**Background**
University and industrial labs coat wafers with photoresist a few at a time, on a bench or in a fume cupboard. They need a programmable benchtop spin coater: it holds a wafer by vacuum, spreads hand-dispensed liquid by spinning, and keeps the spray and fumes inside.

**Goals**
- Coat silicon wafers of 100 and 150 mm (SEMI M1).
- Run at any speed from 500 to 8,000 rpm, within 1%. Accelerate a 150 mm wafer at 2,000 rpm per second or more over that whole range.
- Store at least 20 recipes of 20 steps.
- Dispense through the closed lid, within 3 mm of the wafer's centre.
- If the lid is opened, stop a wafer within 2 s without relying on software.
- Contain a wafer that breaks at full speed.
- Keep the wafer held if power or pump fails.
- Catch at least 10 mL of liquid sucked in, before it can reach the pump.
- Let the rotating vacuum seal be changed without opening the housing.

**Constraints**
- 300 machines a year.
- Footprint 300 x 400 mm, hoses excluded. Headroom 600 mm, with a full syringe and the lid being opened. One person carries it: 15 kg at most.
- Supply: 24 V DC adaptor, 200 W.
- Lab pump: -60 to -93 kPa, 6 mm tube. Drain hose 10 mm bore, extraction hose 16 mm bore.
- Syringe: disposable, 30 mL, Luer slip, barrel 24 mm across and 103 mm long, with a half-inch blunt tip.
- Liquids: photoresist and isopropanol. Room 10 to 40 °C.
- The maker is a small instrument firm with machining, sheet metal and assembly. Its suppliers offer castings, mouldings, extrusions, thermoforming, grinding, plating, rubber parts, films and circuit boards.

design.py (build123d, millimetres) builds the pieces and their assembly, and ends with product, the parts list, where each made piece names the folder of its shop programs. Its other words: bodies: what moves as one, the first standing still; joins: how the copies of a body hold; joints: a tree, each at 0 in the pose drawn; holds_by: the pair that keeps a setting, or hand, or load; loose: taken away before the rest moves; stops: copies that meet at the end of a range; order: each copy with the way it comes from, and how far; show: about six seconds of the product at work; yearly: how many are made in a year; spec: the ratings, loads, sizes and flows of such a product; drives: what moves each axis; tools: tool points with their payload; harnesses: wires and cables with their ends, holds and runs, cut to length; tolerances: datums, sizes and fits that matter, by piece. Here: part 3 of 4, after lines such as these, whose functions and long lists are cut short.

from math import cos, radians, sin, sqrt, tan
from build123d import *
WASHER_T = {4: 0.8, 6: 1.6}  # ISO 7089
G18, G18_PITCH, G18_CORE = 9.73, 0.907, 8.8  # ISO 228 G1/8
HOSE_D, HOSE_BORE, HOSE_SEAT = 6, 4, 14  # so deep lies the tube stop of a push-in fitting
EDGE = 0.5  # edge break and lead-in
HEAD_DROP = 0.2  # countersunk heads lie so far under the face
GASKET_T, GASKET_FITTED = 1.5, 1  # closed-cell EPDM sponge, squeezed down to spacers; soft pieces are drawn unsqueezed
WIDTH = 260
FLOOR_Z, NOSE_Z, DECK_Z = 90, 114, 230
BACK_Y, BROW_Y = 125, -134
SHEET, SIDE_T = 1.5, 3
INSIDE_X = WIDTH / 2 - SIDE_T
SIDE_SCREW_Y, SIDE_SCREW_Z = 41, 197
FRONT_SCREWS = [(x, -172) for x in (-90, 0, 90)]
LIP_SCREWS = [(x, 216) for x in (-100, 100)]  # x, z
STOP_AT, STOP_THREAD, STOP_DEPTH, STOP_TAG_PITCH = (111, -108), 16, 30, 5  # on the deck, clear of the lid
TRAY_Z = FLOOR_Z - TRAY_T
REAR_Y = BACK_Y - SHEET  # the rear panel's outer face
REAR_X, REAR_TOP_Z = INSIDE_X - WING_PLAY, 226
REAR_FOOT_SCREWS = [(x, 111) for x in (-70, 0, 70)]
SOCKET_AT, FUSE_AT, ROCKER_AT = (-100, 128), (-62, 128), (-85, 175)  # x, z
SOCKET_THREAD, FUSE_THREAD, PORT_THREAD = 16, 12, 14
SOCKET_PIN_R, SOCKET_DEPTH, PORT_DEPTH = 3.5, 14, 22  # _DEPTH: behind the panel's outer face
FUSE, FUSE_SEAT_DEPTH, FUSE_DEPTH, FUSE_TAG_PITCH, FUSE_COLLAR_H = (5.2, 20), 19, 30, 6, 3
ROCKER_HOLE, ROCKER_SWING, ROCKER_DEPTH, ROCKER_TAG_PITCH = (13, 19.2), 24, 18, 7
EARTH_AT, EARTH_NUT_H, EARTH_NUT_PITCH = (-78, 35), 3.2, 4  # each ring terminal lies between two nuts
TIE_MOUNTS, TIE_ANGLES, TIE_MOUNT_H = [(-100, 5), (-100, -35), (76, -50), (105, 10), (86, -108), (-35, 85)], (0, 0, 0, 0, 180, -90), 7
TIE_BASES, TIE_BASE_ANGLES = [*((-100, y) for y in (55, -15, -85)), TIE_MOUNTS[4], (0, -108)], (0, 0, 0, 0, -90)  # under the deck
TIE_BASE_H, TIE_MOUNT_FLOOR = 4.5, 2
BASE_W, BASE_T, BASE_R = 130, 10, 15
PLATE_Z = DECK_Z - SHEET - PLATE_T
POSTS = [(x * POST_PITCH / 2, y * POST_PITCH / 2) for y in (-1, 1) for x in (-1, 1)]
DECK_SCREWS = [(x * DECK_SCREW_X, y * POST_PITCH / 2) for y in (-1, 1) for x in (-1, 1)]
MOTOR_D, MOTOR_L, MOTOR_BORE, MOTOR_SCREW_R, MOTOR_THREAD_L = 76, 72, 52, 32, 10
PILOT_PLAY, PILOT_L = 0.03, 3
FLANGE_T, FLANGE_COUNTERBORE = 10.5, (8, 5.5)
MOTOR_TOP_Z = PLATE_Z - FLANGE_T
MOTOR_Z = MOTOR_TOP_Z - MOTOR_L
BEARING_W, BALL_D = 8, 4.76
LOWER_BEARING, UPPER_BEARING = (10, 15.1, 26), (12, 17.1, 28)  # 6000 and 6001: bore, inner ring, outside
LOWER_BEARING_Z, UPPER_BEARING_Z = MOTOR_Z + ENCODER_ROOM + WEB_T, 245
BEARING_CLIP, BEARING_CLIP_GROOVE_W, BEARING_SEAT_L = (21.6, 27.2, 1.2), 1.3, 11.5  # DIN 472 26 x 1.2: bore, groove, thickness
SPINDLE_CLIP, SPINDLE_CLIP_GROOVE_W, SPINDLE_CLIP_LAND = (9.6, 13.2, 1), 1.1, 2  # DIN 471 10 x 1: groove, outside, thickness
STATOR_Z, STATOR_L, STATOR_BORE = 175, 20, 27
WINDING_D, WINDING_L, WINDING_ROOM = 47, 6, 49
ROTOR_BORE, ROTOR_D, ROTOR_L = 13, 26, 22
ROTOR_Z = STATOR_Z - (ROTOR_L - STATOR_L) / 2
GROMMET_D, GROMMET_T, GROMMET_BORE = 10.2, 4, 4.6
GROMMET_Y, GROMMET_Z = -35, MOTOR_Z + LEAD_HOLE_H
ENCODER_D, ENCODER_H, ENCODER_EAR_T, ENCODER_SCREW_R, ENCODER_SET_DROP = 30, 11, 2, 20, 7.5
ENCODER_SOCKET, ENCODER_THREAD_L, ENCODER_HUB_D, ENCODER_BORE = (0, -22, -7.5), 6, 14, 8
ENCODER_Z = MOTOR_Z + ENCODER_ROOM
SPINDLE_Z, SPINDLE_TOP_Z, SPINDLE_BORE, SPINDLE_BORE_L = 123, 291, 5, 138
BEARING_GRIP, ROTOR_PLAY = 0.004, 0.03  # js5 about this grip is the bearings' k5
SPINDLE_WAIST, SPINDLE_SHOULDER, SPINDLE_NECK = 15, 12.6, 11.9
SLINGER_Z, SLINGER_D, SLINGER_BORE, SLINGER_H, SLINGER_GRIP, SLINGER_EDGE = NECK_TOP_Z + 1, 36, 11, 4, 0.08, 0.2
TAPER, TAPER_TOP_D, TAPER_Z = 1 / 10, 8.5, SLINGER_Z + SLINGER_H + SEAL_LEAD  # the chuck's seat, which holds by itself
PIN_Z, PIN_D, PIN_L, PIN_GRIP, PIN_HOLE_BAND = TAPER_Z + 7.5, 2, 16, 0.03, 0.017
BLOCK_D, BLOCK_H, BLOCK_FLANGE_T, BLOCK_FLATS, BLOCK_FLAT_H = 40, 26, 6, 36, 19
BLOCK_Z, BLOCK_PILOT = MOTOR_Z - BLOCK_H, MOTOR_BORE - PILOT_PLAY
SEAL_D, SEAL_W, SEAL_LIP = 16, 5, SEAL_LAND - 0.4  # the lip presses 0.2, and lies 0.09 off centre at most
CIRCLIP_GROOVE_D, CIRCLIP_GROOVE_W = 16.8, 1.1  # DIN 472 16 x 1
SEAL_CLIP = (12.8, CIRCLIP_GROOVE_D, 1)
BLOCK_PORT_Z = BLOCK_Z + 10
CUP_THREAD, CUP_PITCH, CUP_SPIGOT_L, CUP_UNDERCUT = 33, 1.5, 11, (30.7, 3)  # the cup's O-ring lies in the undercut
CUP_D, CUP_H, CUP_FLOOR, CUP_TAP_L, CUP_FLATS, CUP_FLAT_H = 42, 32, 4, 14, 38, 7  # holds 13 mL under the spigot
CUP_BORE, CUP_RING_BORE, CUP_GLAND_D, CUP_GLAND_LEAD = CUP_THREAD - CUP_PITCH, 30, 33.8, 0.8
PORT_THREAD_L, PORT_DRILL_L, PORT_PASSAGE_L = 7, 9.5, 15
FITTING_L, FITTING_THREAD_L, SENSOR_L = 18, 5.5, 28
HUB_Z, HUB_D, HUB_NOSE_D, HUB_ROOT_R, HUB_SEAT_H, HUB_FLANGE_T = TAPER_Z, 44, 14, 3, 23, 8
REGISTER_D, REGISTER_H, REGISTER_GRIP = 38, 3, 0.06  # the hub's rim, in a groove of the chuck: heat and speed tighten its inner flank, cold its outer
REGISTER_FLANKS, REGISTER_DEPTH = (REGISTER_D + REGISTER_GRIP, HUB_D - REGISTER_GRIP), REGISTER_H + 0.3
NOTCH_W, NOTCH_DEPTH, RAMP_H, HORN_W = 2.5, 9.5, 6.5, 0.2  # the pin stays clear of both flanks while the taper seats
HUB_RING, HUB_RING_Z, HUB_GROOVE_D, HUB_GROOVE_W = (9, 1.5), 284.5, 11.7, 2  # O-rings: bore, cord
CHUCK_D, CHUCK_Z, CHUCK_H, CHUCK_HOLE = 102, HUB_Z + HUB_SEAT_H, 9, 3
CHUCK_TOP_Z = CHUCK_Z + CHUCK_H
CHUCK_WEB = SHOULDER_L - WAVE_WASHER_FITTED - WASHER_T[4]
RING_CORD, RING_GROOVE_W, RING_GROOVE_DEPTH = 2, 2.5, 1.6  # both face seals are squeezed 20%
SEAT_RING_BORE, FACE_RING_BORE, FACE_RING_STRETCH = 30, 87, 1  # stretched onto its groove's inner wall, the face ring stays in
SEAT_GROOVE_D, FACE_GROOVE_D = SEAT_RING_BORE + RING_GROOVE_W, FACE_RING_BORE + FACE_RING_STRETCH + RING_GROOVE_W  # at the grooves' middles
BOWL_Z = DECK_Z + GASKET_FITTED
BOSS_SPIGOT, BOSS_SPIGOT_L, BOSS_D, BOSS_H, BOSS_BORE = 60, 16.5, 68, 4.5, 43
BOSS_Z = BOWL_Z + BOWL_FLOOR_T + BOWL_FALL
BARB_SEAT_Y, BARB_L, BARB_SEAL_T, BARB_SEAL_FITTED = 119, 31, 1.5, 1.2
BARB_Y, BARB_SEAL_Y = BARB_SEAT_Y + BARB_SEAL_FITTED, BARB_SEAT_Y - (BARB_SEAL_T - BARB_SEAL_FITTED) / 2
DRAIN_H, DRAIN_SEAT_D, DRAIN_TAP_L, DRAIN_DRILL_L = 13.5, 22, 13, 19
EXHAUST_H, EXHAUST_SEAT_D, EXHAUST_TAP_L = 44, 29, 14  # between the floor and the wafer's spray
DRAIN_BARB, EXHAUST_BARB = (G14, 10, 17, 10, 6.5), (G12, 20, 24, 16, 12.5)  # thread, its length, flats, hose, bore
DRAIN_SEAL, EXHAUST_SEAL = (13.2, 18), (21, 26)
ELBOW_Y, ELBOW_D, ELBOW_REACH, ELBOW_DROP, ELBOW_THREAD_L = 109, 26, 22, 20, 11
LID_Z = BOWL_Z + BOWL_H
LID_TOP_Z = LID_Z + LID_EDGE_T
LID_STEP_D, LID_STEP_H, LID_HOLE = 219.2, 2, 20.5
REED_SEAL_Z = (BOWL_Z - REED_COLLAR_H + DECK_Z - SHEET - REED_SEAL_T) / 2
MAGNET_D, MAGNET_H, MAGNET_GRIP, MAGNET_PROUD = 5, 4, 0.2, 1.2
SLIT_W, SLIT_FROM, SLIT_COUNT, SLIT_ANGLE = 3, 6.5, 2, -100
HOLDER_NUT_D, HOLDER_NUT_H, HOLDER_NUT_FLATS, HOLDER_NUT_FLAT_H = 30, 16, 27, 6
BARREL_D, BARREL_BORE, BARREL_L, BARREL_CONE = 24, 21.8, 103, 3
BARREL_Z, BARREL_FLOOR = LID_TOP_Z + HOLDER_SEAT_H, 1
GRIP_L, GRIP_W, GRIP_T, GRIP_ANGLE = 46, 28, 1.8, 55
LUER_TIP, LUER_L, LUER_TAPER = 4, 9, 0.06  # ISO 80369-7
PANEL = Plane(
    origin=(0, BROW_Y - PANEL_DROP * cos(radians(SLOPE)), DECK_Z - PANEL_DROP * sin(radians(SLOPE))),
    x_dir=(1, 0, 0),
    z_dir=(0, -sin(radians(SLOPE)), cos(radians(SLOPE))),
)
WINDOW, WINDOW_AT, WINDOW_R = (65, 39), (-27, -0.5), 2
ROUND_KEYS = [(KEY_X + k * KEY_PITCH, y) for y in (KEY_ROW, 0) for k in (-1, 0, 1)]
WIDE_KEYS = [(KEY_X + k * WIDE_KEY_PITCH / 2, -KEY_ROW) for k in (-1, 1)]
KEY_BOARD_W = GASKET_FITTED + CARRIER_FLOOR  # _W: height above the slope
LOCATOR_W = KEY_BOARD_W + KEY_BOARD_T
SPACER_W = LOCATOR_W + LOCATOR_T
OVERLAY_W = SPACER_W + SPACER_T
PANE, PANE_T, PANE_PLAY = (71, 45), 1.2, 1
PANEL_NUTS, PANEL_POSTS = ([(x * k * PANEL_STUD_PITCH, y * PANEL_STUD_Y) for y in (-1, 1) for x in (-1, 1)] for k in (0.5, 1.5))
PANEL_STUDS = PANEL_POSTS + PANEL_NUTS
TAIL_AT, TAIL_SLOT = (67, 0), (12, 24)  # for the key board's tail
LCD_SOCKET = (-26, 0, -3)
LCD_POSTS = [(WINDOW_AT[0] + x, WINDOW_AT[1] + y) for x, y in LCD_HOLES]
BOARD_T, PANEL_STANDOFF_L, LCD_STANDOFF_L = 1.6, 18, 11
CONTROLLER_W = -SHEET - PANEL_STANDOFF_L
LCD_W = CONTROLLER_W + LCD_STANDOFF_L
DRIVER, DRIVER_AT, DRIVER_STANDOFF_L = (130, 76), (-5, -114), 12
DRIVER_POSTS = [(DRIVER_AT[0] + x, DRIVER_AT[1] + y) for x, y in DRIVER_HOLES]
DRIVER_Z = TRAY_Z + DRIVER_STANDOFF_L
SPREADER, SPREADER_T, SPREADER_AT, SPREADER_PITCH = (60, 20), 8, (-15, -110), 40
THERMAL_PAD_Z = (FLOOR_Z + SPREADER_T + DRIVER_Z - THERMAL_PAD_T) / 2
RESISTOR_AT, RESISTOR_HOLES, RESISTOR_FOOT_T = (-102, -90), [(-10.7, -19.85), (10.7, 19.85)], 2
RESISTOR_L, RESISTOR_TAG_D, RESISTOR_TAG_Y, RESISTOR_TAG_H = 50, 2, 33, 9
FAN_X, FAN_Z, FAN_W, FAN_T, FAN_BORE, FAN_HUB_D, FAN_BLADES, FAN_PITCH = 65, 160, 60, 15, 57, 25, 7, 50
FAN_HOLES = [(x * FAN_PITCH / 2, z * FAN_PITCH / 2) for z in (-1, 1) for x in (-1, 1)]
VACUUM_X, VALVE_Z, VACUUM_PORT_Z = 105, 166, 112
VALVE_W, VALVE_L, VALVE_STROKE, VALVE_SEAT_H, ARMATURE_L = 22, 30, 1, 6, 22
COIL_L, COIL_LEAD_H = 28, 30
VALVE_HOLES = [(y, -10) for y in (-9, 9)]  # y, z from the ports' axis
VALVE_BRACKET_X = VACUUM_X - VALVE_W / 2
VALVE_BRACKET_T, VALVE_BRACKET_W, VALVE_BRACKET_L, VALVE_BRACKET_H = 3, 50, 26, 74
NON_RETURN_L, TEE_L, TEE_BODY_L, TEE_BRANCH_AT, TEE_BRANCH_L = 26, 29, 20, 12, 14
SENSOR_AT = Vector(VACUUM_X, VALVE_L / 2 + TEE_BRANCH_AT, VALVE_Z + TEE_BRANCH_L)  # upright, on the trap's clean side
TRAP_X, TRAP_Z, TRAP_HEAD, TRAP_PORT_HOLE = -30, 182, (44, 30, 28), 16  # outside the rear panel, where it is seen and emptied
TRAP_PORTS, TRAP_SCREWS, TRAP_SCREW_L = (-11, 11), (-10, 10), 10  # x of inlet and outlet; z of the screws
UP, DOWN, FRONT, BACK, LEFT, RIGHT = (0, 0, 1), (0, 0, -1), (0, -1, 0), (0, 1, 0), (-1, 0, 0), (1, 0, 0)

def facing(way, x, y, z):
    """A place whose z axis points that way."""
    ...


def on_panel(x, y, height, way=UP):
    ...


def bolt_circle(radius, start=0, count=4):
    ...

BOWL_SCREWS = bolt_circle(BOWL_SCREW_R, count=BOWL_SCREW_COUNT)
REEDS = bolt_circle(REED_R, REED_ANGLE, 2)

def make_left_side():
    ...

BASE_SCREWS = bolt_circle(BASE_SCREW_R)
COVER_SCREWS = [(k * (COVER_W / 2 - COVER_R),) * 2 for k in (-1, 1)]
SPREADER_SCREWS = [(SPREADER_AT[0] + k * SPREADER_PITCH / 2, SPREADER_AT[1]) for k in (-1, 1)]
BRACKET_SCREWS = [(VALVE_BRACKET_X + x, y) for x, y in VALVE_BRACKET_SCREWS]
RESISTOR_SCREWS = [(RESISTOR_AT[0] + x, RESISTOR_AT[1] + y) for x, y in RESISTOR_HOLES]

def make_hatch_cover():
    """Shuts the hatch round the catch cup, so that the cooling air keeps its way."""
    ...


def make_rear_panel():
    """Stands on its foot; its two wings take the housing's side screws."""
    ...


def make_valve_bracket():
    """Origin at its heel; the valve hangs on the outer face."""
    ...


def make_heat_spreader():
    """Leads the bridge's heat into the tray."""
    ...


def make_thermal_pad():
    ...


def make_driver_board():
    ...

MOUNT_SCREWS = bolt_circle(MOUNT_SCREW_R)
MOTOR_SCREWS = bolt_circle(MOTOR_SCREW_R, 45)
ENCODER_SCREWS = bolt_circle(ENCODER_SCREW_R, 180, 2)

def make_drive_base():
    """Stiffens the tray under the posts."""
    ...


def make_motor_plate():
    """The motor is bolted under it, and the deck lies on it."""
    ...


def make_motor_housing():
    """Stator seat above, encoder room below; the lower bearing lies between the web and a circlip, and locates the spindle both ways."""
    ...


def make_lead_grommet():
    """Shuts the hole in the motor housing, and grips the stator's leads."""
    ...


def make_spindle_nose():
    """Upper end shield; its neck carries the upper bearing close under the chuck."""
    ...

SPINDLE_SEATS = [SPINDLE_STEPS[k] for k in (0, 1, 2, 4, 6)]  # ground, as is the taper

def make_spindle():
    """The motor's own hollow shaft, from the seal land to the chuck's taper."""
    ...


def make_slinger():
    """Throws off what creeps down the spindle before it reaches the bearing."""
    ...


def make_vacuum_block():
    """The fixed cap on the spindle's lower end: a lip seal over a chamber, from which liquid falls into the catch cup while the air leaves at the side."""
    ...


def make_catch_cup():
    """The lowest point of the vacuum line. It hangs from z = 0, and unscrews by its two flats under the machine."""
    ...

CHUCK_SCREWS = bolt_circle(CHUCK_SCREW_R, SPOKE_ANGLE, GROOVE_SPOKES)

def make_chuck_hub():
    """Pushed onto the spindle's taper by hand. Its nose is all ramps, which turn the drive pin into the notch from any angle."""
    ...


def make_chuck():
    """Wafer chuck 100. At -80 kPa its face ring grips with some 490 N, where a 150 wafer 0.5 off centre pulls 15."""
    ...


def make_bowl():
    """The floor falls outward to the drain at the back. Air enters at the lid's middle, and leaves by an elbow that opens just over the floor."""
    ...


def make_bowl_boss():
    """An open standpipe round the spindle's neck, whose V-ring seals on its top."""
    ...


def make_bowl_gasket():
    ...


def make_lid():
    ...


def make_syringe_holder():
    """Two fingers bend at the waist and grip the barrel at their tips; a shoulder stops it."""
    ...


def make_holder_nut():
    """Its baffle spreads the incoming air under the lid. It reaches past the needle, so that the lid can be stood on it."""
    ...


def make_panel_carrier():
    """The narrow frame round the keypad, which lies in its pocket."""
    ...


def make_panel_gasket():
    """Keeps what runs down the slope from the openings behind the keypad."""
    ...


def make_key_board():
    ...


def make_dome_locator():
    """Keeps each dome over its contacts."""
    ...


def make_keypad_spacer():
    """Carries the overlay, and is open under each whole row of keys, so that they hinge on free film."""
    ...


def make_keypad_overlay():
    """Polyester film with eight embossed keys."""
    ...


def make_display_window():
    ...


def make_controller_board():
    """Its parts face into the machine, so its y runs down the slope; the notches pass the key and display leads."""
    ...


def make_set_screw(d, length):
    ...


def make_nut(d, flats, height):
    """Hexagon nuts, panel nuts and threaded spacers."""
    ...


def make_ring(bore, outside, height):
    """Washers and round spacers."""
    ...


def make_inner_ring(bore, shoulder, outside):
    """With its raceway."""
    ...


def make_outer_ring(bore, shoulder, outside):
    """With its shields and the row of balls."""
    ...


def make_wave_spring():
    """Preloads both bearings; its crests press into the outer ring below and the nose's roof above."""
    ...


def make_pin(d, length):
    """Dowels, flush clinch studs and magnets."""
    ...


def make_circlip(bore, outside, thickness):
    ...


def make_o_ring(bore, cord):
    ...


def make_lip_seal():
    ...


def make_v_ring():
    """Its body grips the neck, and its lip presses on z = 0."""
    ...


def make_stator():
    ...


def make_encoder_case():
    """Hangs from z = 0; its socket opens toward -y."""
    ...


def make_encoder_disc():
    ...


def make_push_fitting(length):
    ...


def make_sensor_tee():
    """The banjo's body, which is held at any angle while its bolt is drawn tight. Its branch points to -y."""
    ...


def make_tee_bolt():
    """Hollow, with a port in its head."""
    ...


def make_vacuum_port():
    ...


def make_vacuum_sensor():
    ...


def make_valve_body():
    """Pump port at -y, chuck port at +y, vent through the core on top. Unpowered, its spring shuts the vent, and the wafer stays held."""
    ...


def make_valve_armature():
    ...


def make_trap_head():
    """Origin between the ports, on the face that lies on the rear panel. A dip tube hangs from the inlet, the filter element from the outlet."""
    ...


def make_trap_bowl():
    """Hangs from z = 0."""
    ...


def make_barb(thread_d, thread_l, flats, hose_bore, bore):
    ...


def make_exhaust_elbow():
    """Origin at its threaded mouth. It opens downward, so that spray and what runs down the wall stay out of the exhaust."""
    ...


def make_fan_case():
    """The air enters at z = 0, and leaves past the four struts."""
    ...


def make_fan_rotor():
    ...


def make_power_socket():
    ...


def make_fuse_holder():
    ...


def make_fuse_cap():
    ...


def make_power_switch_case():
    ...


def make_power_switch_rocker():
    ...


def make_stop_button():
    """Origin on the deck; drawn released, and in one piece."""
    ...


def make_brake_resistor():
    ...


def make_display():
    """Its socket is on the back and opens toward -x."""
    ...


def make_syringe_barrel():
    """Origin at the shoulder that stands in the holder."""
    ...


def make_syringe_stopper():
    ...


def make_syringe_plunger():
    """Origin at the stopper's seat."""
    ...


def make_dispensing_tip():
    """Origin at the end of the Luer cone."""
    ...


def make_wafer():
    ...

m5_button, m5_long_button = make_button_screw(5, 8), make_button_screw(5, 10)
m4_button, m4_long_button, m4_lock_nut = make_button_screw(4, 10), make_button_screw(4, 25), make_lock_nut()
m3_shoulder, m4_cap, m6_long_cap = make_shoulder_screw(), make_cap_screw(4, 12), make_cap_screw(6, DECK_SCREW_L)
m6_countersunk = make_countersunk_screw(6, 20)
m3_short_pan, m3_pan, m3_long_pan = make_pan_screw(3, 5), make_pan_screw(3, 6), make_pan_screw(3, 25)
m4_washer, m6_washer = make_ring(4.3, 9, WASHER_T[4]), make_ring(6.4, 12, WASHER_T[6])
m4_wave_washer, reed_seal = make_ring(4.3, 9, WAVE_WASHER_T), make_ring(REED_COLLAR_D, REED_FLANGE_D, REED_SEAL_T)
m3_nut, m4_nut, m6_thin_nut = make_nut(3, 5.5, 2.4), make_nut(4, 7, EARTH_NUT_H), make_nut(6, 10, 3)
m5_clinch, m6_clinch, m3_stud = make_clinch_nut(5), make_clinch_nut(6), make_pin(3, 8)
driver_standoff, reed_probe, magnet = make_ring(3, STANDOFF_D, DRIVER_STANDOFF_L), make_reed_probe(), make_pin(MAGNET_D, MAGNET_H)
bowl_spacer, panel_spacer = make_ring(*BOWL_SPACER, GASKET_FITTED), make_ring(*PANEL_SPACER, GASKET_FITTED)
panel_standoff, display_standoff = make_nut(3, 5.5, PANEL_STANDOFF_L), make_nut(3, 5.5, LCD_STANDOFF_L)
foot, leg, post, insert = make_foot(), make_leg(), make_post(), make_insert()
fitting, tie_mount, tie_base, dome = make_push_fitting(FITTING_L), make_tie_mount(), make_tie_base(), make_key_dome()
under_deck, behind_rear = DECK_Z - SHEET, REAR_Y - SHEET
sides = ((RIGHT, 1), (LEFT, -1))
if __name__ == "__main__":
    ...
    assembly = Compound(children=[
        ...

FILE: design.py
        Plane((-INSIDE_X, 0, 0), FRONT, LEFT).location * make_left_side(),  # Left side-1
        *[Pos(x, y, FLOOR_Z + SHEET) * m5_clinch for x, y in FRONT_SCREWS],  # Hood clinch nut
        *[facing(DOWN, x, y, TRAY_Z) * m5_button for x, y in FRONT_SCREWS],  # Front screw
        *[facing(way, k * WIDTH / 2, SIDE_SCREW_Y, SIDE_SCREW_Z) * m5_button for way, k in sides],  # Side screw
        *[facing(BACK, x, BACK_Y, z) * m5_button for x, z in LIP_SCREWS],  # Rear screw
        *[Pos(x, y, DECK_Z) * m6_clinch for x, y in DECK_SCREWS],  # Deck clinch nut
        *[facing(DOWN, x, y, TRAY_Z) * m6_washer for x, y in DECK_SCREWS],  # Deck washer
        *[facing(DOWN, x, y, TRAY_Z - WASHER_T[6]) * m6_long_cap for x, y in DECK_SCREWS],  # Deck screw
        *[facing(DOWN, x, y, under_deck) * Rot(0, 0, angle) * tie_base for (x, y), angle in zip(TIE_BASES, TIE_BASE_ANGLES)],  # Tie base
        Pos(*STOP_AT, DECK_Z) * make_stop_button(),  # Stop button-1
        facing(DOWN, *STOP_AT, under_deck) * make_nut(STOP_THREAD, 19, 3),  # Stop button nut-1

        Location() * make_rear_panel(),  # Rear panel-1
        *[Pos(x, y, FLOOR_Z + SHEET) * m5_clinch for x, y in REAR_FOOT_SCREWS],  # Rear clinch nut
        *[facing(FRONT, x, behind_rear, z) * m5_clinch for x, z in LIP_SCREWS],  # Rear clinch nut
        *[facing(way, -k * (REAR_X - SHEET), SIDE_SCREW_Y, SIDE_SCREW_Z) * m5_clinch for way, k in sides],  # Rear clinch nut
        *[facing(DOWN, x, y, TRAY_Z) * m5_button for x, y in REAR_FOOT_SCREWS],  # Rear panel screw
        facing(BACK, SOCKET_AT[0], REAR_Y, SOCKET_AT[1]) * make_power_socket(),  # Power socket-1
        facing(FRONT, SOCKET_AT[0], behind_rear, SOCKET_AT[1]) * make_nut(SOCKET_THREAD, 19, 3),  # Socket nut-1
        facing(BACK, FUSE_AT[0], REAR_Y, FUSE_AT[1]) * make_fuse_holder(),  # Fuse holder-1
        facing(FRONT, FUSE_AT[0], behind_rear, FUSE_AT[1]) * make_nut(FUSE_THREAD, 15, 3),  # Fuse holder nut-1
        facing(BACK, FUSE_AT[0], REAR_Y - FUSE_SEAT_DEPTH, FUSE_AT[1]) * make_pin(*FUSE),  # Fuse-1
        facing(BACK, FUSE_AT[0], REAR_Y + FUSE_COLLAR_H, FUSE_AT[1]) * make_fuse_cap(),  # Fuse cap-1
        facing(BACK, ROCKER_AT[0], REAR_Y, ROCKER_AT[1]) * make_power_switch_case(),  # Power switch case-1
        facing(BACK, ROCKER_AT[0], REAR_Y, ROCKER_AT[1]) * Rot(-ROCKER_SWING / 2, 0, 0) * make_power_switch_rocker(),  # Power switch rocker-1
        facing(BACK, VACUUM_X, REAR_Y, VACUUM_PORT_Z) * make_vacuum_port(),  # Vacuum port-1
        facing(FRONT, VACUUM_X, behind_rear, VACUUM_PORT_Z) * make_nut(PORT_THREAD, 17, 4),  # Vacuum port nut-1
        Pos(TRAP_X, REAR_Y, TRAP_Z) * make_trap_head(),  # Trap head-1
        Pos(TRAP_X, REAR_Y + TRAP_HEAD[1] / 2, TRAP_Z - TRAP_HEAD[2] / 2) * make_trap_bowl(),  # Trap bowl-1
        *[facing(FRONT, TRAP_X, behind_rear, TRAP_Z + z) * m4_button for z in TRAP_SCREWS],  # Trap screw
        facing(FRONT, FAN_X, behind_rear, FAN_Z) * make_fan_case(),  # Fan case-1
        facing(FRONT, FAN_X, behind_rear, FAN_Z) * make_fan_rotor(),  # Fan rotor-1
        *[facing(BACK, FAN_X + x, REAR_Y, FAN_Z + z) * m4_long_button for x, z in FAN_HOLES],  # Fan screw
        *[facing(FRONT, FAN_X + x, behind_rear - FAN_T, FAN_Z + z) * m4_lock_nut for x, z in FAN_HOLES],  # Fan nut

        Pos(0, 0, FLOOR_Z) * make_drive_base(),  # Drive base-1
        *[facing(DOWN, x, y, TRAY_Z) * m5_long_button for x, y in BASE_SCREWS],  # Base screw
        Pos(0, 0, TRAY_Z - SHEET) * make_hatch_cover(),  # Hatch cover-1
        *[facing(DOWN, x, y, TRAY_Z - SHEET) * m5_long_button for x, y in COVER_SCREWS],  # Cover screw
        *[Pos(x, y, FLOOR_Z + BASE_T) * post for x, y in POSTS],  # Post
        *[facing(DOWN, x, y, FLOOR_Z + HEAD_DROP) * m6_countersunk for x, y in POSTS],  # Post screw
        Pos(0, 0, PLATE_Z) * make_motor_plate(),  # Motor plate-1
        *[Pos(x, y, under_deck - HEAD_DROP) * m6_countersunk for x, y in POSTS],  # Plate screw
        *[Pos(x, y, under_deck - FLANGE_COUNTERBORE[1]) * m4_cap for x, y in MOUNT_SCREWS],  # Mount screw with thread lock

        Pos(0, 0, MOTOR_Z) * make_motor_housing(),  # Motor housing-1
        Pos(0, 0, STATOR_Z) * make_stator(),  # Motor stator-1
        Pos(0, 0, ROTOR_Z) * make_ring(ROTOR_BORE, ROTOR_D, ROTOR_L),  # Motor rotor-1
        facing(FRONT, 0, GROMMET_Y + GROMMET_T / 2, GROMMET_Z) * make_lead_grommet(),  # Lead grommet-1
        Pos(0, 0, MOTOR_TOP_Z) * make_spindle_nose(),  # Spindle nose-1
        Pos(0, 0, BOSS_Z + BOSS_H) * make_v_ring(),  # Neck V-ring-1
        *[Pos(x, y, MOTOR_TOP_Z + FLANGE_T - FLANGE_COUNTERBORE[1]) * m4_cap for x, y in MOTOR_SCREWS],  # Nose screw
        Pos(0, 0, SPINDLE_Z) * make_spindle(),  # Spindle-1
        Pos(0, 0, LOWER_BEARING_Z) * make_inner_ring(*LOWER_BEARING),  # Lower bearing inner ring-1
        Pos(0, 0, LOWER_BEARING_Z) * make_outer_ring(*LOWER_BEARING),  # Lower bearing outer ring-1
        Pos(0, 0, LOWER_BEARING_Z + BEARING_W) * make_circlip(*BEARING_CLIP),  # Bearing circlip-1
        facing(DOWN, 0, 0, LOWER_BEARING_Z) * make_circlip(*SPINDLE_CLIP),  # Spindle circlip-1
        Pos(0, 0, UPPER_BEARING_Z) * make_inner_ring(*UPPER_BEARING),  # Upper bearing inner ring-1
        Pos(0, 0, UPPER_BEARING_Z) * make_outer_ring(*UPPER_BEARING),  # Upper bearing outer ring-1
        Pos(0, 0, UPPER_BEARING_Z + BEARING_W) * make_wave_spring(),  # Wave spring-1
        Pos(0, 0, ENCODER_Z) * make_encoder_case(),  # Encoder case-1
        Pos(0, 0, ENCODER_Z) * make_encoder_disc(),  # Encoder disc-1
        facing(BACK, 0, ENCODER_HUB_D / 2, ENCODER_Z - ENCODER_SET_DROP) * make_set_screw(3, 3),  # Encoder set screw-1
        *[facing(DOWN, x, y, ENCODER_Z - ENCODER_EAR_T) * m3_pan for x, y in ENCODER_SCREWS],  # Encoder screw
        Pos(0, 0, SLINGER_Z) * make_slinger(),  # Slinger-1
        facing(RIGHT, -PIN_L / 2, 0, PIN_Z) * make_pin(PIN_D, PIN_L),  # Drive pin-1
        Pos(0, 0, HUB_Z) * make_chuck_hub(),  # Chuck hub-1
        Pos(0, 0, HUB_RING_Z) * make_o_ring(*HUB_RING),  # Hub O-ring-1
        Pos(0, 0, CHUCK_Z) * make_chuck(),  # Chuck-1
        Pos(0, 0, CHUCK_Z + RING_GROOVE_DEPTH / 2) * make_o_ring(SEAT_RING_BORE, RING_CORD),  # Seat O-ring-1
        *[Pos(x, y, CHUCK_Z + CHUCK_WEB) * m4_washer for x, y in CHUCK_SCREWS],  # Chuck washer
        *[Pos(x, y, CHUCK_Z + CHUCK_WEB + WASHER_T[4]) * m4_wave_washer for x, y in CHUCK_SCREWS],  # Chuck wave washer
        *[Pos(x, y, CHUCK_Z) * m3_shoulder for x, y in CHUCK_SCREWS],  # Chuck screw
        Pos(0, 0, CHUCK_TOP_Z - RING_GROOVE_DEPTH / 2) * make_o_ring(FACE_RING_BORE, RING_CORD),  # Face O-ring-1

        Pos(0, 0, CHUCK_TOP_Z) * make_wafer(),  # Wafer-1

        Pos(0, 0, BLOCK_Z) * make_vacuum_block(),  # Vacuum block-1
        *[facing(DOWN, x, y, MOTOR_Z - BLOCK_FLANGE_T) * m4_cap for x, y in MOTOR_SCREWS],  # Block screw
        Pos(0, 0, MOTOR_Z - SEAL_W) * make_lip_seal(),  # Lip seal-1
        Pos(0, 0, MOTOR_Z) * make_circlip(*SEAL_CLIP),  # Seal circlip-1
        Pos(0, 0, BLOCK_Z - CUP_UNDERCUT[1] / 2) * make_o_ring(CUP_RING_BORE, RING_CORD),  # Cup O-ring-1
        Pos(0, 0, BLOCK_Z) * make_catch_cup(),  # Catch cup-1
        facing(BACK, 0, BLOCK_FLATS / 2, BLOCK_PORT_Z) * fitting,  # Hose fitting-1
        facing(FRONT, TRAP_X + TRAP_PORTS[0], REAR_Y, TRAP_Z) * fitting,  # Hose fitting-2
        facing(FRONT, TRAP_X + TRAP_PORTS[1], REAR_Y, TRAP_Z) * fitting,  # Hose fitting-3
        facing(BACK, VACUUM_X, VALVE_L / 2 + TEE_L, VALVE_Z) * fitting,  # Hose fitting-4
        facing(BACK, VACUUM_X, VALVE_L / 2, VALVE_Z) * make_sensor_tee(),  # Sensor tee-1
        facing(BACK, VACUUM_X, VALVE_L / 2, VALVE_Z) * make_tee_bolt(),  # Tee bolt-1
        Pos(SENSOR_AT) * make_vacuum_sensor(),  # Vacuum sensor-1
        facing(FRONT, VACUUM_X, -VALVE_L / 2, VALVE_Z) * make_push_fitting(NON_RETURN_L),  # Non-return fitting-1
        Pos(VALVE_BRACKET_X, 0, FLOOR_Z) * make_valve_bracket(),  # Valve bracket-1
        *[Pos(x, y, FLOOR_Z + VALVE_BRACKET_T) * m5_clinch for x, y in BRACKET_SCREWS],  # Bracket clinch nut
        *[facing(DOWN, x, y, TRAY_Z) * m5_long_button for x, y in BRACKET_SCREWS],  # Bracket screw
        Pos(VACUUM_X, 0, VALVE_Z) * make_valve_body(),  # Valve body-1
        Pos(VACUUM_X, 0, VALVE_Z + VALVE_SEAT_H + VALVE_STROKE) * make_valve_armature(),  # Valve armature-1
        *[facing(RIGHT, VACUUM_X + VALVE_W / 2, y, VALVE_Z + z) * m3_long_pan for y, z in VALVE_HOLES],  # Valve screw

        Pos(*DRIVER_AT, DRIVER_Z) * make_driver_board(),  # Driver board-1
        *[Pos(x, y, TRAY_Z) * driver_standoff for x, y in DRIVER_POSTS],  # Driver standoff
        *[Pos(x, y, DRIVER_Z + BOARD_T) * m3_pan for x, y in DRIVER_POSTS],  # Driver screw
        Pos(*SPREADER_AT, FLOOR_Z) * make_heat_spreader(),  # Heat spreader-1
        *[facing(DOWN, x, y, TRAY_Z) * m5_long_button for x, y in SPREADER_SCREWS],  # Spreader screw
        Pos(*SPREADER_AT, THERMAL_PAD_Z) * make_thermal_pad(),  # Thermal pad-1
        Pos(*RESISTOR_AT, FLOOR_Z) * make_brake_resistor(),  # Brake resistor-1
        *[Pos(x, y, FLOOR_Z + RESISTOR_FOOT_T) * m3_short_pan for x, y in RESISTOR_SCREWS],  # Resistor screw

        Pos(0, 0, BOWL_Z) * make_bowl(),  # Bowl-1
        Pos(0, 0, BOSS_Z) * make_bowl_boss(),  # Bowl boss-1
        Pos(0, 0, DECK_Z - (GASKET_T - GASKET_FITTED) / 2) * make_bowl_gasket(),  # Bowl gasket-1
        *[Pos(x, y, DECK_Z) * bowl_spacer for x, y in BOWL_SCREWS],  # Bowl spacer
        *[facing(DOWN, x, y, BOWL_Z) * insert for x, y in BOWL_SCREWS],  # Bowl insert
        *[facing(DOWN, x, y, under_deck) * m4_washer for x, y in BOWL_SCREWS],  # Bowl washer
        *[facing(DOWN, x, y, under_deck - WASHER_T[4]) * m4_button for x, y in BOWL_SCREWS],  # Bowl screw
        facing(BACK, 0, BARB_SEAL_Y, BOWL_Z + DRAIN_H) * make_ring(*DRAIN_SEAL, BARB_SEAL_T),  # Drain seal-1
        facing(BACK, 0, BARB_Y, BOWL_Z + DRAIN_H) * make_barb(*DRAIN_BARB),  # Drain barb-1
        facing(BACK, 0, BARB_SEAL_Y, BOWL_Z + EXHAUST_H) * make_ring(*EXHAUST_SEAL, BARB_SEAL_T),  # Exhaust seal-1
        facing(BACK, 0, BARB_Y, BOWL_Z + EXHAUST_H) * make_barb(*EXHAUST_BARB),  # Exhaust barb-1
        Pos(0, ELBOW_Y, BOWL_Z + EXHAUST_H) * make_exhaust_elbow(),  # Exhaust elbow-1
        *[Pos(x, y, BOWL_Z) * reed_probe for x, y in REEDS],  # Lid reed switch
        *[Pos(x, y, REED_SEAL_Z) * reed_seal for x, y in REEDS],  # Deck seal

        Pos(0, 0, LID_Z) * make_lid(),  # Lid-1
        *[Pos(x, y, LID_Z - MAGNET_PROUD) * magnet for x, y in REEDS],  # Lid magnet
        Location((0, 0, LID_TOP_Z), SLIT_ANGLE) * make_syringe_holder(),  # Syringe holder-1
        Pos(0, 0, LID_Z - LID_STEP_H - HOLDER_NUT_H) * make_holder_nut(),  # Holder nut-1
        Location((0, 0, BARREL_Z), GRIP_ANGLE) * make_syringe_barrel(),  # Syringe barrel-1
        Pos(0, 0, BARREL_Z + BARREL_FLOOR) * make_syringe_stopper(),  # Syringe stopper-1
        Pos(0, 0, BARREL_Z + BARREL_FLOOR) * make_syringe_plunger(),  # Syringe plunger-1
        Pos(0, 0, BARREL_Z - BARREL_CONE - LUER_L) * make_dispensing_tip(),  # Dispensing tip-1

        on_panel(0, 0, (GASKET_FITTED - GASKET_T) / 2) * make_panel_gasket(),  # Panel gasket-1
        *[on_panel(x, y, 0) * panel_spacer for x, y in PANEL_STUDS],  # Panel spacer
        on_panel(0, 0, GASKET_FITTED) * make_panel_carrier(),  # Panel carrier-1
        *[on_panel(x, y, KEY_BOARD_W, DOWN) * m3_stud for x, y in PANEL_STUDS],  # Panel stud
        on_panel(0, 0, KEY_BOARD_W) * make_key_board(),  # Key board-1
        on_panel(0, 0, LOCATOR_W) * make_dome_locator(),  # Dome locator-1
        on_panel(0, 0, SPACER_W) * make_keypad_spacer(),  # Keypad spacer-1
        *[on_panel(x, y, LOCATOR_W) * dome for x, y in ROUND_KEYS + WIDE_KEYS],  # Key dome
        on_panel(*WINDOW_AT, OVERLAY_W - PANE_T) * make_display_window(),  # Display window-1
        on_panel(0, 0, OVERLAY_W) * make_keypad_overlay(),  # Keypad overlay-1
        *[on_panel(x, y, CONTROLLER_W) * panel_standoff for x, y in PANEL_POSTS],  # Panel standoff
        *[on_panel(x, y, -SHEET, DOWN) * m3_nut for x, y in PANEL_NUTS],  # Panel nut
        on_panel(0, 0, CONTROLLER_W, DOWN) * make_controller_board(),  # Controller board-1
        *[on_panel(x, y, CONTROLLER_W - BOARD_T, DOWN) * m3_pan for x, y in PANEL_POSTS],  # Controller screw
        on_panel(*WINDOW_AT, LCD_W) * make_display(),  # Display-1
        *[on_panel(x, y, CONTROLLER_W) * display_standoff for x, y in LCD_POSTS],  # Display standoff
        *[on_panel(x, y, CONTROLLER_W - BOARD_T, DOWN) * m3_pan for x, y in LCD_POSTS],  # Display screw
        *[on_panel(x, y, LCD_W + BOARD_T) * m3_pan for x, y in LCD_POSTS],  # Display screw
    ])


# ---- The product
def made(folder, material, finish, **more):
    return {"folder": folder, "material": material, "finish": finish, **more}


def unit(name, material, finish, grams, *threads, **more):
    return {"bought": name, "material": material, "finish": finish, "grams": grams, **({"threads": list(threads)} if threads else {}), **more}


def thread(male, d, pitch, z0, z1, y=0):
    return {"male": male, "d": d, "pitch": pitch, "from": [0, y, z0], "to": [0, y, z1]}


def cross_thread(d, pitch, y0, y1, z, x=0):
    """A tapped hole along y."""
    return {"male": False, "d": d, "pitch": pitch, "from": [x, y0, z], "to": [x, y1, z]}


def port(y, inward, z, x=0):
    """G1/8, along y."""
    return cross_thread(G18, G18_PITCH, y, y + inward * PORT_THREAD_L, z, x)


def copies(name, last, first=1):
    return [f"{name}-{k}" for k in range(first, last + 1)]


def put(what, way, travel):
    return {"put": [what] if isinstance(what, str) else what, "from": list(way), "travel": travel}


def group(name, first, *steps):
    return {"group": name, "steps": [{"put": [first] if isinstance(first, str) else first}, *steps]}


OUT, IN = tuple(PANEL.z_dir), tuple(-PANEL.z_dir)
STAINLESS, STEEL, ALUMINIUM = "stainless steel 304", "mild steel S235", "aluminium 6061-T6"
ACETAL, EPDM = "acetal (POM)", "rubber EPDM"
MIRROR, WHITE, CREAM, BLACK = "polished stainless steel", "#ecebe6 plastic", "#e3d8bd plastic", "black plastic"
MOTOR = "frameless brushless servo motor 52 x 20, 24 V 120 W 10000 rpm 0.115 N m, winding 500 rpm/V"
ENCODER = "modular optical encoder 30 mm, bore 8, 500 lines with commutation tracks, 5 V"
VALVE = "3/2 solenoid valve for vacuum, G1/8, normally open, spring return, 24 V 3 W"
FAN = "axial fan 60 x 15 with tacho lead, ball bearings, 24 V 1.7 W, 4000 rpm, 28 m3/h"
SYRINGE = "disposable syringe 30 mL, Luer slip"
ROCKER = "rocker switch 13 x 19, snap-in, 24 V 10 A"
TRAP = "vacuum liquid trap with 10 um filter and 25 mL screw bowl, rear ports G1/8, PP and EPDM"
TEE = "swivelling banjo tee G1/8, hollow bolt with female head, two captive sealing rings"
BEARING_6000, BEARING_6001 = "deep groove ball bearing 6000 2Z C3", "deep groove ball bearing 6001 2Z C3"
FUSE_HOLDER = "panel fuse holder 5 x 20, M12 x 1, 10 A"
G18_MALE = thread(True, G18, G18_PITCH, 0, -FITTING_THREAD_L)


# ---- Fits of the spindle: datum A is the face that seats, B the pilot or bore that centres
def skin(diameter, z):
    return [diameter / 2, 0, z]


def fit(diameter, z, size, **more):
    return {"at": skin(diameter, z), "size": size, **more}


def held(datums, *features):
    return {"general": "ISO 2768-mK", "datums": datums, "features": list(features)}


RUN_OUT = 0.03
SEAT_FITS = [("h8", 0.2), ("h8", 0.8), ("js5", 0.4), ("js6", 0.8), ("js5", 0.4)]  # size and Ra: seal, encoder, 6000, rotor, 6001
TOLERANCES = {
    "Motor housing": held(
        [skin(2 * MOTOR_SCREW_R, MOTOR_L), skin(MOTOR_BORE, MOTOR_L - PILOT_L)],
        fit(MOTOR_BORE, MOTOR_L - PILOT_L, "H7", ra=1.6),
        fit(LOWER_BEARING[2], LOWER_BEARING_Z + BEARING_W / 2 - MOTOR_Z, "H7", position=RUN_OUT, ra=0.8),
        fit(BEARING_CLIP[1], LOWER_BEARING_Z + BEARING_W + BEARING_CLIP_GROOVE_W / 2 - MOTOR_Z, "H12"),
        fit(MOTOR_BORE, PILOT_L, "H7", position=RUN_OUT)),
    "Spindle nose": held(
        [skin(MOTOR_BORE + 2, 0), skin(MOTOR_BORE - PILOT_PLAY, -PILOT_L / 2)],
        fit(MOTOR_BORE - PILOT_PLAY, -PILOT_L / 2, "js7"),
        fit(UPPER_BEARING[2], UPPER_BEARING_Z + BEARING_W / 2 - MOTOR_TOP_Z, "H7", position=RUN_OUT, ra=0.8)),
    "Spindle": held(
        [skin(SPINDLE_WAIST - 1, UPPER_BEARING_Z - SPINDLE_Z), skin(UPPER_BEARING[0] + BEARING_GRIP, UPPER_BEARING_Z + BEARING_W / 2 - SPINDLE_Z)],
        *(fit(k * TAPER_TOP_D, PIN_Z - SPINDLE_Z, [0, PIN_HOLE_BAND], d=PIN_D - PIN_GRIP, position=0.2) for k in (-1, 1)),
        *(fit(d, (start + end) / 2, size, ra=ra) for (d, start, end), (size, ra) in zip(SPINDLE_SEATS, SEAT_FITS))),
    "Vacuum block": held(
        [skin(2 * MOTOR_SCREW_R, BLOCK_H), skin(BLOCK_PILOT, BLOCK_H + PILOT_L / 2)],
        fit(BLOCK_PILOT, BLOCK_H + PILOT_L / 2, "js7"),
        fit(CIRCLIP_GROOVE_D, BLOCK_H + CIRCLIP_GROOVE_W / 2, "H11"),
        fit(SEAL_D, BLOCK_H - SEAL_W / 2, "H8", position=RUN_OUT, ra=1.6),
        fit(CUP_UNDERCUT[0], -CUP_UNDERCUT[1] / 2, "h10", ra=1.6)),
    "Catch cup": held(
        [skin(CUP_FLATS, 0), skin(CUP_GLAND_D, -CUP_UNDERCUT[1] / 2)],
        fit(CUP_GLAND_D, -CUP_UNDERCUT[1] / 2, "H10", ra=1.6)),
    "Chuck hub": held(  # its taper is bored to a plug gauge, in one chucking with the nose
        [skin(SEAT_GROOVE_D, HUB_SEAT_H), skin(HUB_NOSE_D, NOTCH_DEPTH + 1)],
        fit(HUB_GROOVE_D, HUB_RING_Z - HUB_Z, "H9"),
        fit(REGISTER_D, HUB_SEAT_H + REGISTER_H / 2, "H7", position=RUN_OUT),
        fit(HUB_D, HUB_SEAT_H + REGISTER_H / 2, "h7", position=RUN_OUT),
        *({"at": [HUB_NOSE_D / 2 - 1, k * NOTCH_W / 2, PIN_Z - HUB_Z], "place": 0.05} for k in (-1, 1))),
    "Chuck": held(  # cut and measured at 23 C, above the step in PTFE's growth
        [skin(REGISTER_D - 2, 0), skin(REGISTER_FLANKS[0], REGISTER_H / 2)],
        fit(REGISTER_FLANKS[0], REGISTER_H / 2, "js9"),
        fit(REGISTER_FLANKS[1], REGISTER_H / 2, "JS9"),
        {"at": skin(CHUCK_D - 4, CHUCK_H), "place": 0.05, "ra": 0.8},
        {"at": skin(FACE_GROOVE_D, CHUCK_H - RING_GROOVE_DEPTH), "place": 0.05},
        {"at": skin(SEAT_GROOVE_D, RING_GROOVE_DEPTH), "place": 0.05}),
}

# ---- Wiring
# Supply: 24 V 8.3 A from an outside adaptor > socket > fuse T 8 A > rocker > driver J1 ("Power"); socket pin 3 > earth stud.
# The motor's pieces are anodised, so a lead of its own ("Motor earth") takes the spindle's static to the earth stud.
# Logic: 5 V 0.5 A from the driver's converter to encoder, sensor and, by "Panel link", controller and display.
# Spindle motor, 0.019 N m/A and 0.27 ohm; 120 W at 10,000 rpm take 21.6 V and 6.3 A: three-phase bridge, driver J3 ("Motor").
# Each phase is limited to 16 A both ways; the program keeps the draw under 190 W, so peak torque drives to 3,500 rpm. Encoder: driver J4 ("Encoder").
# Brake resistor with its thermal cut-out, 10 A in pulses: chopper, driver J2 ("Brake"). Vacuum valve, 0.13 A to vent: driver J6 ("Valve").
# Vacuum sensor: driver J5 (a branch of "Valve"). Fan, 0.07 A, always on, with its tacho: fused outlet, driver J8 (a branch of "Power").
# Two reed switches, closed with the lid seated, in series with the stop button's break contact: controller J4 ("Lid"), and on through "Panel link" to the driver's gates.
# A latch there keeps the motor shorted once this circuit has opened, until a recipe is started anew.
# The lid has no lock: lifting it brakes the motor at once, without the program, and a wafer at full speed stands within 1.5 s.
# Keys, with the stop key: 3 x 3 matrix, controller J2 ("Keys"). Display: controller J3 ("Display").
MOTOR_NETS = ("U", "V", "W")
ENCODER_NETS = ("+5V", "GND", "ENC_A", "ENC_B", "ENC_Z", "HALL_U", "HALL_V", "HALL_W")
SENSOR_NETS = ("+5V", "VACUUM", "GND")
VALVE_NETS = ("VALVE_24V", "VALVE")
FAN_NETS = ("GND", "FAN_24V", "TACHO")
LINK_NETS = ("+5V", "GND", "COMMAND", "REPORT", "LID")
KEY_NETS = ("ROW1", "ROW2", "ROW3", "COL1", "COL2", "COL3")
DISPLAY_NETS = ("+5V", "GND", "LCD_CS", "LCD_RST", "LCD_A0", "LCD_SCK", "LCD_MOSI", "LCD_LIGHT")
LID_NETS = ("+5V", "LID_LINK", "LID_LINK", "LID")
DRIVER_SOCKETS = {  # plug, x and y on the board, turn of the row, nets from pin 1 on
    "J1": ("JST VH 2", -57, 20, 90, ("+24V", "GND")),
    "J2": ("JST VH 4", -57, -13, -90, ("VBUS", None, None, "BRAKE")),
    "J3": ("JST VH 3", -11, 29, 0, MOTOR_NETS),
    "J4": ("JST PH 8", 30, 29, 0, ENCODER_NETS),
    "J5": ("JST XH 3", 48, 29, 0, SENSOR_NETS),
    "J6": ("JST XH 2", 58, 14, -90, VALVE_NETS),
    "J7": ("JST XH 5", 58, -12, -90, LINK_NETS),
    "J8": ("JST PH 3", -58, 4, -90, FAN_NETS),
}
CONTROLLER_SOCKETS = {
    "J1": ("JST XH 5", 54, -26, 0, LINK_NETS),
    "J2": ("JST PH 6", 50, 0, 90, KEY_NETS),
    "J3": ("JST PH 8", -46, 0, -90, DISPLAY_NETS),
    "J4": ("JST PH 4", -54, -26, 0, LID_NETS),
}
KEY_SOCKET = ("JST GH 6", *TAIL_AT, -90, KEY_NETS)


def end(on, by, at, out, **more):
    return {"on": on, "by": by, "at": list(at), "out": out, **more}


def driver_socket(ref):
    return {"board": "Driver board-1", "ref": ref}


def controller_socket(ref):
    return {"board": "Controller board-1", "ref": ref}


def behind_panel(x, y, height):
    return list(PANEL.from_local_coords((x, y, height)))


def tie(k, bundle):
    return {"tie": f"Tie mount-{k}", "at": [*TIE_MOUNTS[k - 1], FLOOR_Z + TIE_MOUNT_H + bundle / 2], "along": list(Vector(FRONT).rotate(Axis.Z, TIE_ANGLES[k - 1]))}


def deck_tie(k, bundle):
    return {"tie": f"Tie base-{k}", "at": [*TIE_BASES[k - 1], DECK_Z - SHEET - TIE_BASE_H - bundle / 2], "along": list(Vector(FRONT).rotate(Axis.Z, TIE_BASE_ANGLES[k - 1]))}


def earth_ring(k, out):
    return end(f"Earth nut-{k}", "ring M4", (*EARTH_AT, FLOOR_Z + (k - 1) * EARTH_NUT_PITCH + EARTH_NUT_H), out, row=UP)


def pin_to_pin(size, amps, nets, colours, a="a", b="b"):
    """Wires from end a to end b, in the order of the pins."""
    return [[net, f"{a}.{k}", f"{b}.{k}", f"{size} {colour}", amps] for k, (net, colour) in enumerate(zip(nets, colours.split()), 1)]


def push_in(on, mouth, out):
    """A hose's end, pushed home to the tube stop."""
    return end(on, "fitting", Vector(mouth) - Vector(out) * HOSE_SEAT, out)


def hose(name, kind, a, b, *way, **holds):
    return {"name": name, "after": "Rear panel screw-1", "ends": {"a": a, "b": b}, "holds": holds, "runs": [["a", *way, "b"]],
            "cables": [{"kind": f"{kind} hose 6x4", "d": HOSE_D, "from": "a", "to": "b"}]}


INLET_PINS = {str(k): [SOCKET_AT[0] + x, REAR_Y - SOCKET_DEPTH, SOCKET_AT[1] + z] for k, (x, z) in enumerate(bolt_circle(SOCKET_PIN_R, 30, 3), 1)}
PUMP_MOUTH_Y, TEE_MOUTH_Y, TRAP_MOUTH_Y = -VALVE_L / 2 - NON_RETURN_L, VALVE_L / 2 + TEE_L + FITTING_L, REAR_Y - FITTING_L
TRAP_INLET, TRAP_OUTLET = ((TRAP_X + x, TRAP_MOUTH_Y, TRAP_Z) for x in TRAP_PORTS)
SERVICE_LOOP_L = 400  # still plugged in, the housing lifts over the spindle and is laid on its right side next to the chassis
SERVICE_LOOP = [[88, -72, 97], [114, -72, 97], [114, -138, 112], [94, -136, 146], [92, -48, 150], [92, -52, 212]]  # one turn, clear of the housing's edge and lip
HARNESSES = [
    {"name": "Power", "after": "Rear panel screw-1",
     "ends": {"inlet": end("Power socket-1", "solder", (SOCKET_AT[0], REAR_Y - SOCKET_DEPTH, SOCKET_AT[1]), FRONT, pins=INLET_PINS),
              "fuse": end("Fuse holder-1", "solder", (FUSE_AT[0], REAR_Y - FUSE_DEPTH, FUSE_AT[1]), FRONT, row=UP, pitch=FUSE_TAG_PITCH),
              "switch": end("Power switch case-1", "spade 4.8", (ROCKER_AT[0], REAR_Y - ROCKER_DEPTH, ROCKER_AT[1]), FRONT, row=UP, pitch=ROCKER_TAG_PITCH),
              "earth": earth_ring(1, BACK),
              "driver": driver_socket("J1"),
              "fan": end("Fan case-1", "lead", (FAN_X - FAN_W / 2, REAR_Y - FAN_T, FAN_Z - FAN_W / 4), LEFT, row=UP, pitch=1.2),
              "fan plug": driver_socket("J8")},
     "holds": {"y": {"at": [-92, 45, 128], "along": FRONT}, "t1": tie(1, 5), "t2": tie(2, 5), "t6": tie(6, 2.6)},
     "runs": [["inlet", 70, "y"], ["fuse", 60, "y"], ["switch", 75, "y"], ["inlet", 80, "earth"], ["y", 56, "t1", 42, "t2", 90, "driver"],
              ["fan", 95, "t6", 85, "y"], ["t2", 100, "fan plug"]],
     "wires": [["+24V_IN", "inlet.1", "fuse.1", "AWG18 red", 6], ["+24V_FUSED", "fuse.2", "switch.1", "AWG18 red", 6],
               ["+24V", "switch.2", "driver.1", "AWG18 red", 6], ["GND", "inlet.2", "driver.2", "AWG18 black", 6],
               ["PE", "inlet.3", "earth.1", "AWG18 green-yellow"], *pin_to_pin("AWG26", 0.07, FAN_NETS, "black red yellow", "fan", "fan plug")]},
    {"name": "Motor", "after": "Lead grommet-1",
     "ends": {"a": end("Motor stator-1", "lead", (0, EDGE - WINDING_D / 2, GROMMET_Z), FRONT, row=RIGHT, pitch=2.4),
              "b": {**driver_socket("J3"), "after": "Base screw-1", "fitted_in_place": True}},
     "holds": {"g": {"by": "Lead grommet-1", "at": [0, GROMMET_Y, GROMMET_Z], "along": FRONT}},
     "runs": [["a", 12, "g"], {"via": ["g", 115, "b"], "cover": "sleeve"}],
     "wires": pin_to_pin("AWG18 silicone", 6.3, MOTOR_NETS, "yellow green blue")},
    {"name": "Motor earth", "after": "Block screw-1",
     "ends": {"a": end("Vacuum block-1", "ring M4", (*MOTOR_SCREWS[1], MOTOR_Z - BLOCK_FLANGE_T), LEFT, row=DOWN),  # under a block screw, which is drawn without it
              "b": {**earth_ring(2, FRONT), "after": "Earth nut-2"}},
     "runs": [["a", 65, "b"]],
     "wires": [["PE", "a.1", "b.1", "AWG18 green-yellow"]]},
    {"name": "Encoder", "after": "Encoder screw-1",
     "ends": {"a": end("Encoder case-1", "JST GH 8", Vector(ENCODER_SOCKET) + (0, 0, ENCODER_Z), FRONT, row=RIGHT),
              "b": {**driver_socket("J4"), "after": "Base screw-1"}},
     "runs": [["a", 90, "b"]],
     "wires": pin_to_pin("AWG28", 0.05, ENCODER_NETS, "red black white grey violet yellow green blue")},
    {"name": "Brake", "after": "Driver screw-1",
     "ends": {"a": end("Brake resistor-1", "solder", (RESISTOR_AT[0], RESISTOR_AT[1] - RESISTOR_TAG_Y, FLOOR_Z + RESISTOR_TAG_H), UP),
              "c": end("Brake resistor-1", "solder", (RESISTOR_AT[0], RESISTOR_AT[1] + RESISTOR_TAG_Y, FLOOR_Z + RESISTOR_TAG_H), UP), "b": driver_socket("J2")},
     "runs": [["a", 65, "b"], ["c", 110, "b"]],
     "wires": [["VBUS", "a.1", "b.1", "AWG18 silicone orange", 2], ["BRAKE", "c.1", "b.4", "AWG18 silicone orange", 2]]},
    {"name": "Valve", "after": "Bracket screw-1",
     "ends": {"a": end("Valve body-1", "lead", (VACUUM_X, -COIL_L / 2, VALVE_Z + COIL_LEAD_H), FRONT, row=RIGHT, pitch=3), "b": driver_socket("J6"),
              "sensor": end("Vacuum sensor-1", "lead", SENSOR_AT + (0, 0, SENSOR_L), UP, row=BACK, pitch=1.2), "sensor plug": driver_socket("J5")},
     "holds": {"y": {"at": [92, -32, 178], "along": DOWN}, "t": tie(3, 4)},
     "runs": [["a", 35, "y", 100, "t", 70, "b"], ["sensor", 85, "y"], ["t", 60, "sensor plug"]],
     "wires": pin_to_pin("AWG24", 0.13, VALVE_NETS, "red black") + pin_to_pin("AWG26", 0.01, SENSOR_NETS, "red yellow black", "sensor", "sensor plug")},
    hose("Pump hose", "blue PU", push_in("Vacuum port-1", (VACUUM_X, REAR_Y - PORT_DEPTH, VACUUM_PORT_Z), FRONT),
         push_in("Non-return fitting-1", (VACUUM_X, PUMP_MOUTH_Y, VALVE_Z), FRONT),
         110, "t", 165, *[[VACUUM_X, PUMP_MOUTH_Y - HOSE_SEAT, z] for z in (VACUUM_PORT_Z, VALVE_Z)], t=tie(4, HOSE_D)),
    hose("Trap hose", "blue PU", push_in("Hose fitting-4", (VACUUM_X, TEE_MOUTH_Y, VALVE_Z), BACK), push_in("Hose fitting-3", TRAP_OUTLET, FRONT), 165),

    hose("Chuck hose", "white PTFE", push_in("Hose fitting-2", TRAP_INLET, FRONT),
         push_in("Hose fitting-1", (0, BLOCK_FLATS / 2 + FITTING_L, BLOCK_PORT_Z), BACK), 190, [-30, 70, 170], [12, 85, 140]),  # has no low point but the block, and lets that swing out of the hatch
    {"name": "Keys", "after": "Controller screw-1",
     "ends": {"a": {"board": "Key board-1", "ref": "J1"}, "b": controller_socket("J2")},
     "runs": [["a", 60, "b"]],
     "wires": pin_to_pin("AWG28", 0.01, KEY_NETS, "brown red orange yellow green blue")},
    {"name": "Display", "after": "Display screw-5",
     "ends": {"a": end("Display-1", "JST PH 8", behind_panel(*(Vector(*WINDOW_AT, LCD_W) + LCD_SOCKET)), LEFT, row=tuple(PANEL.y_dir)), "b": controller_socket("J3")},
     "runs": [["a", 60, behind_panel(-68, 0, CONTROLLER_W - 8), "b"]],
     "wires": pin_to_pin("AWG28", 0.06, DISPLAY_NETS, "red black white grey violet yellow green blue")},
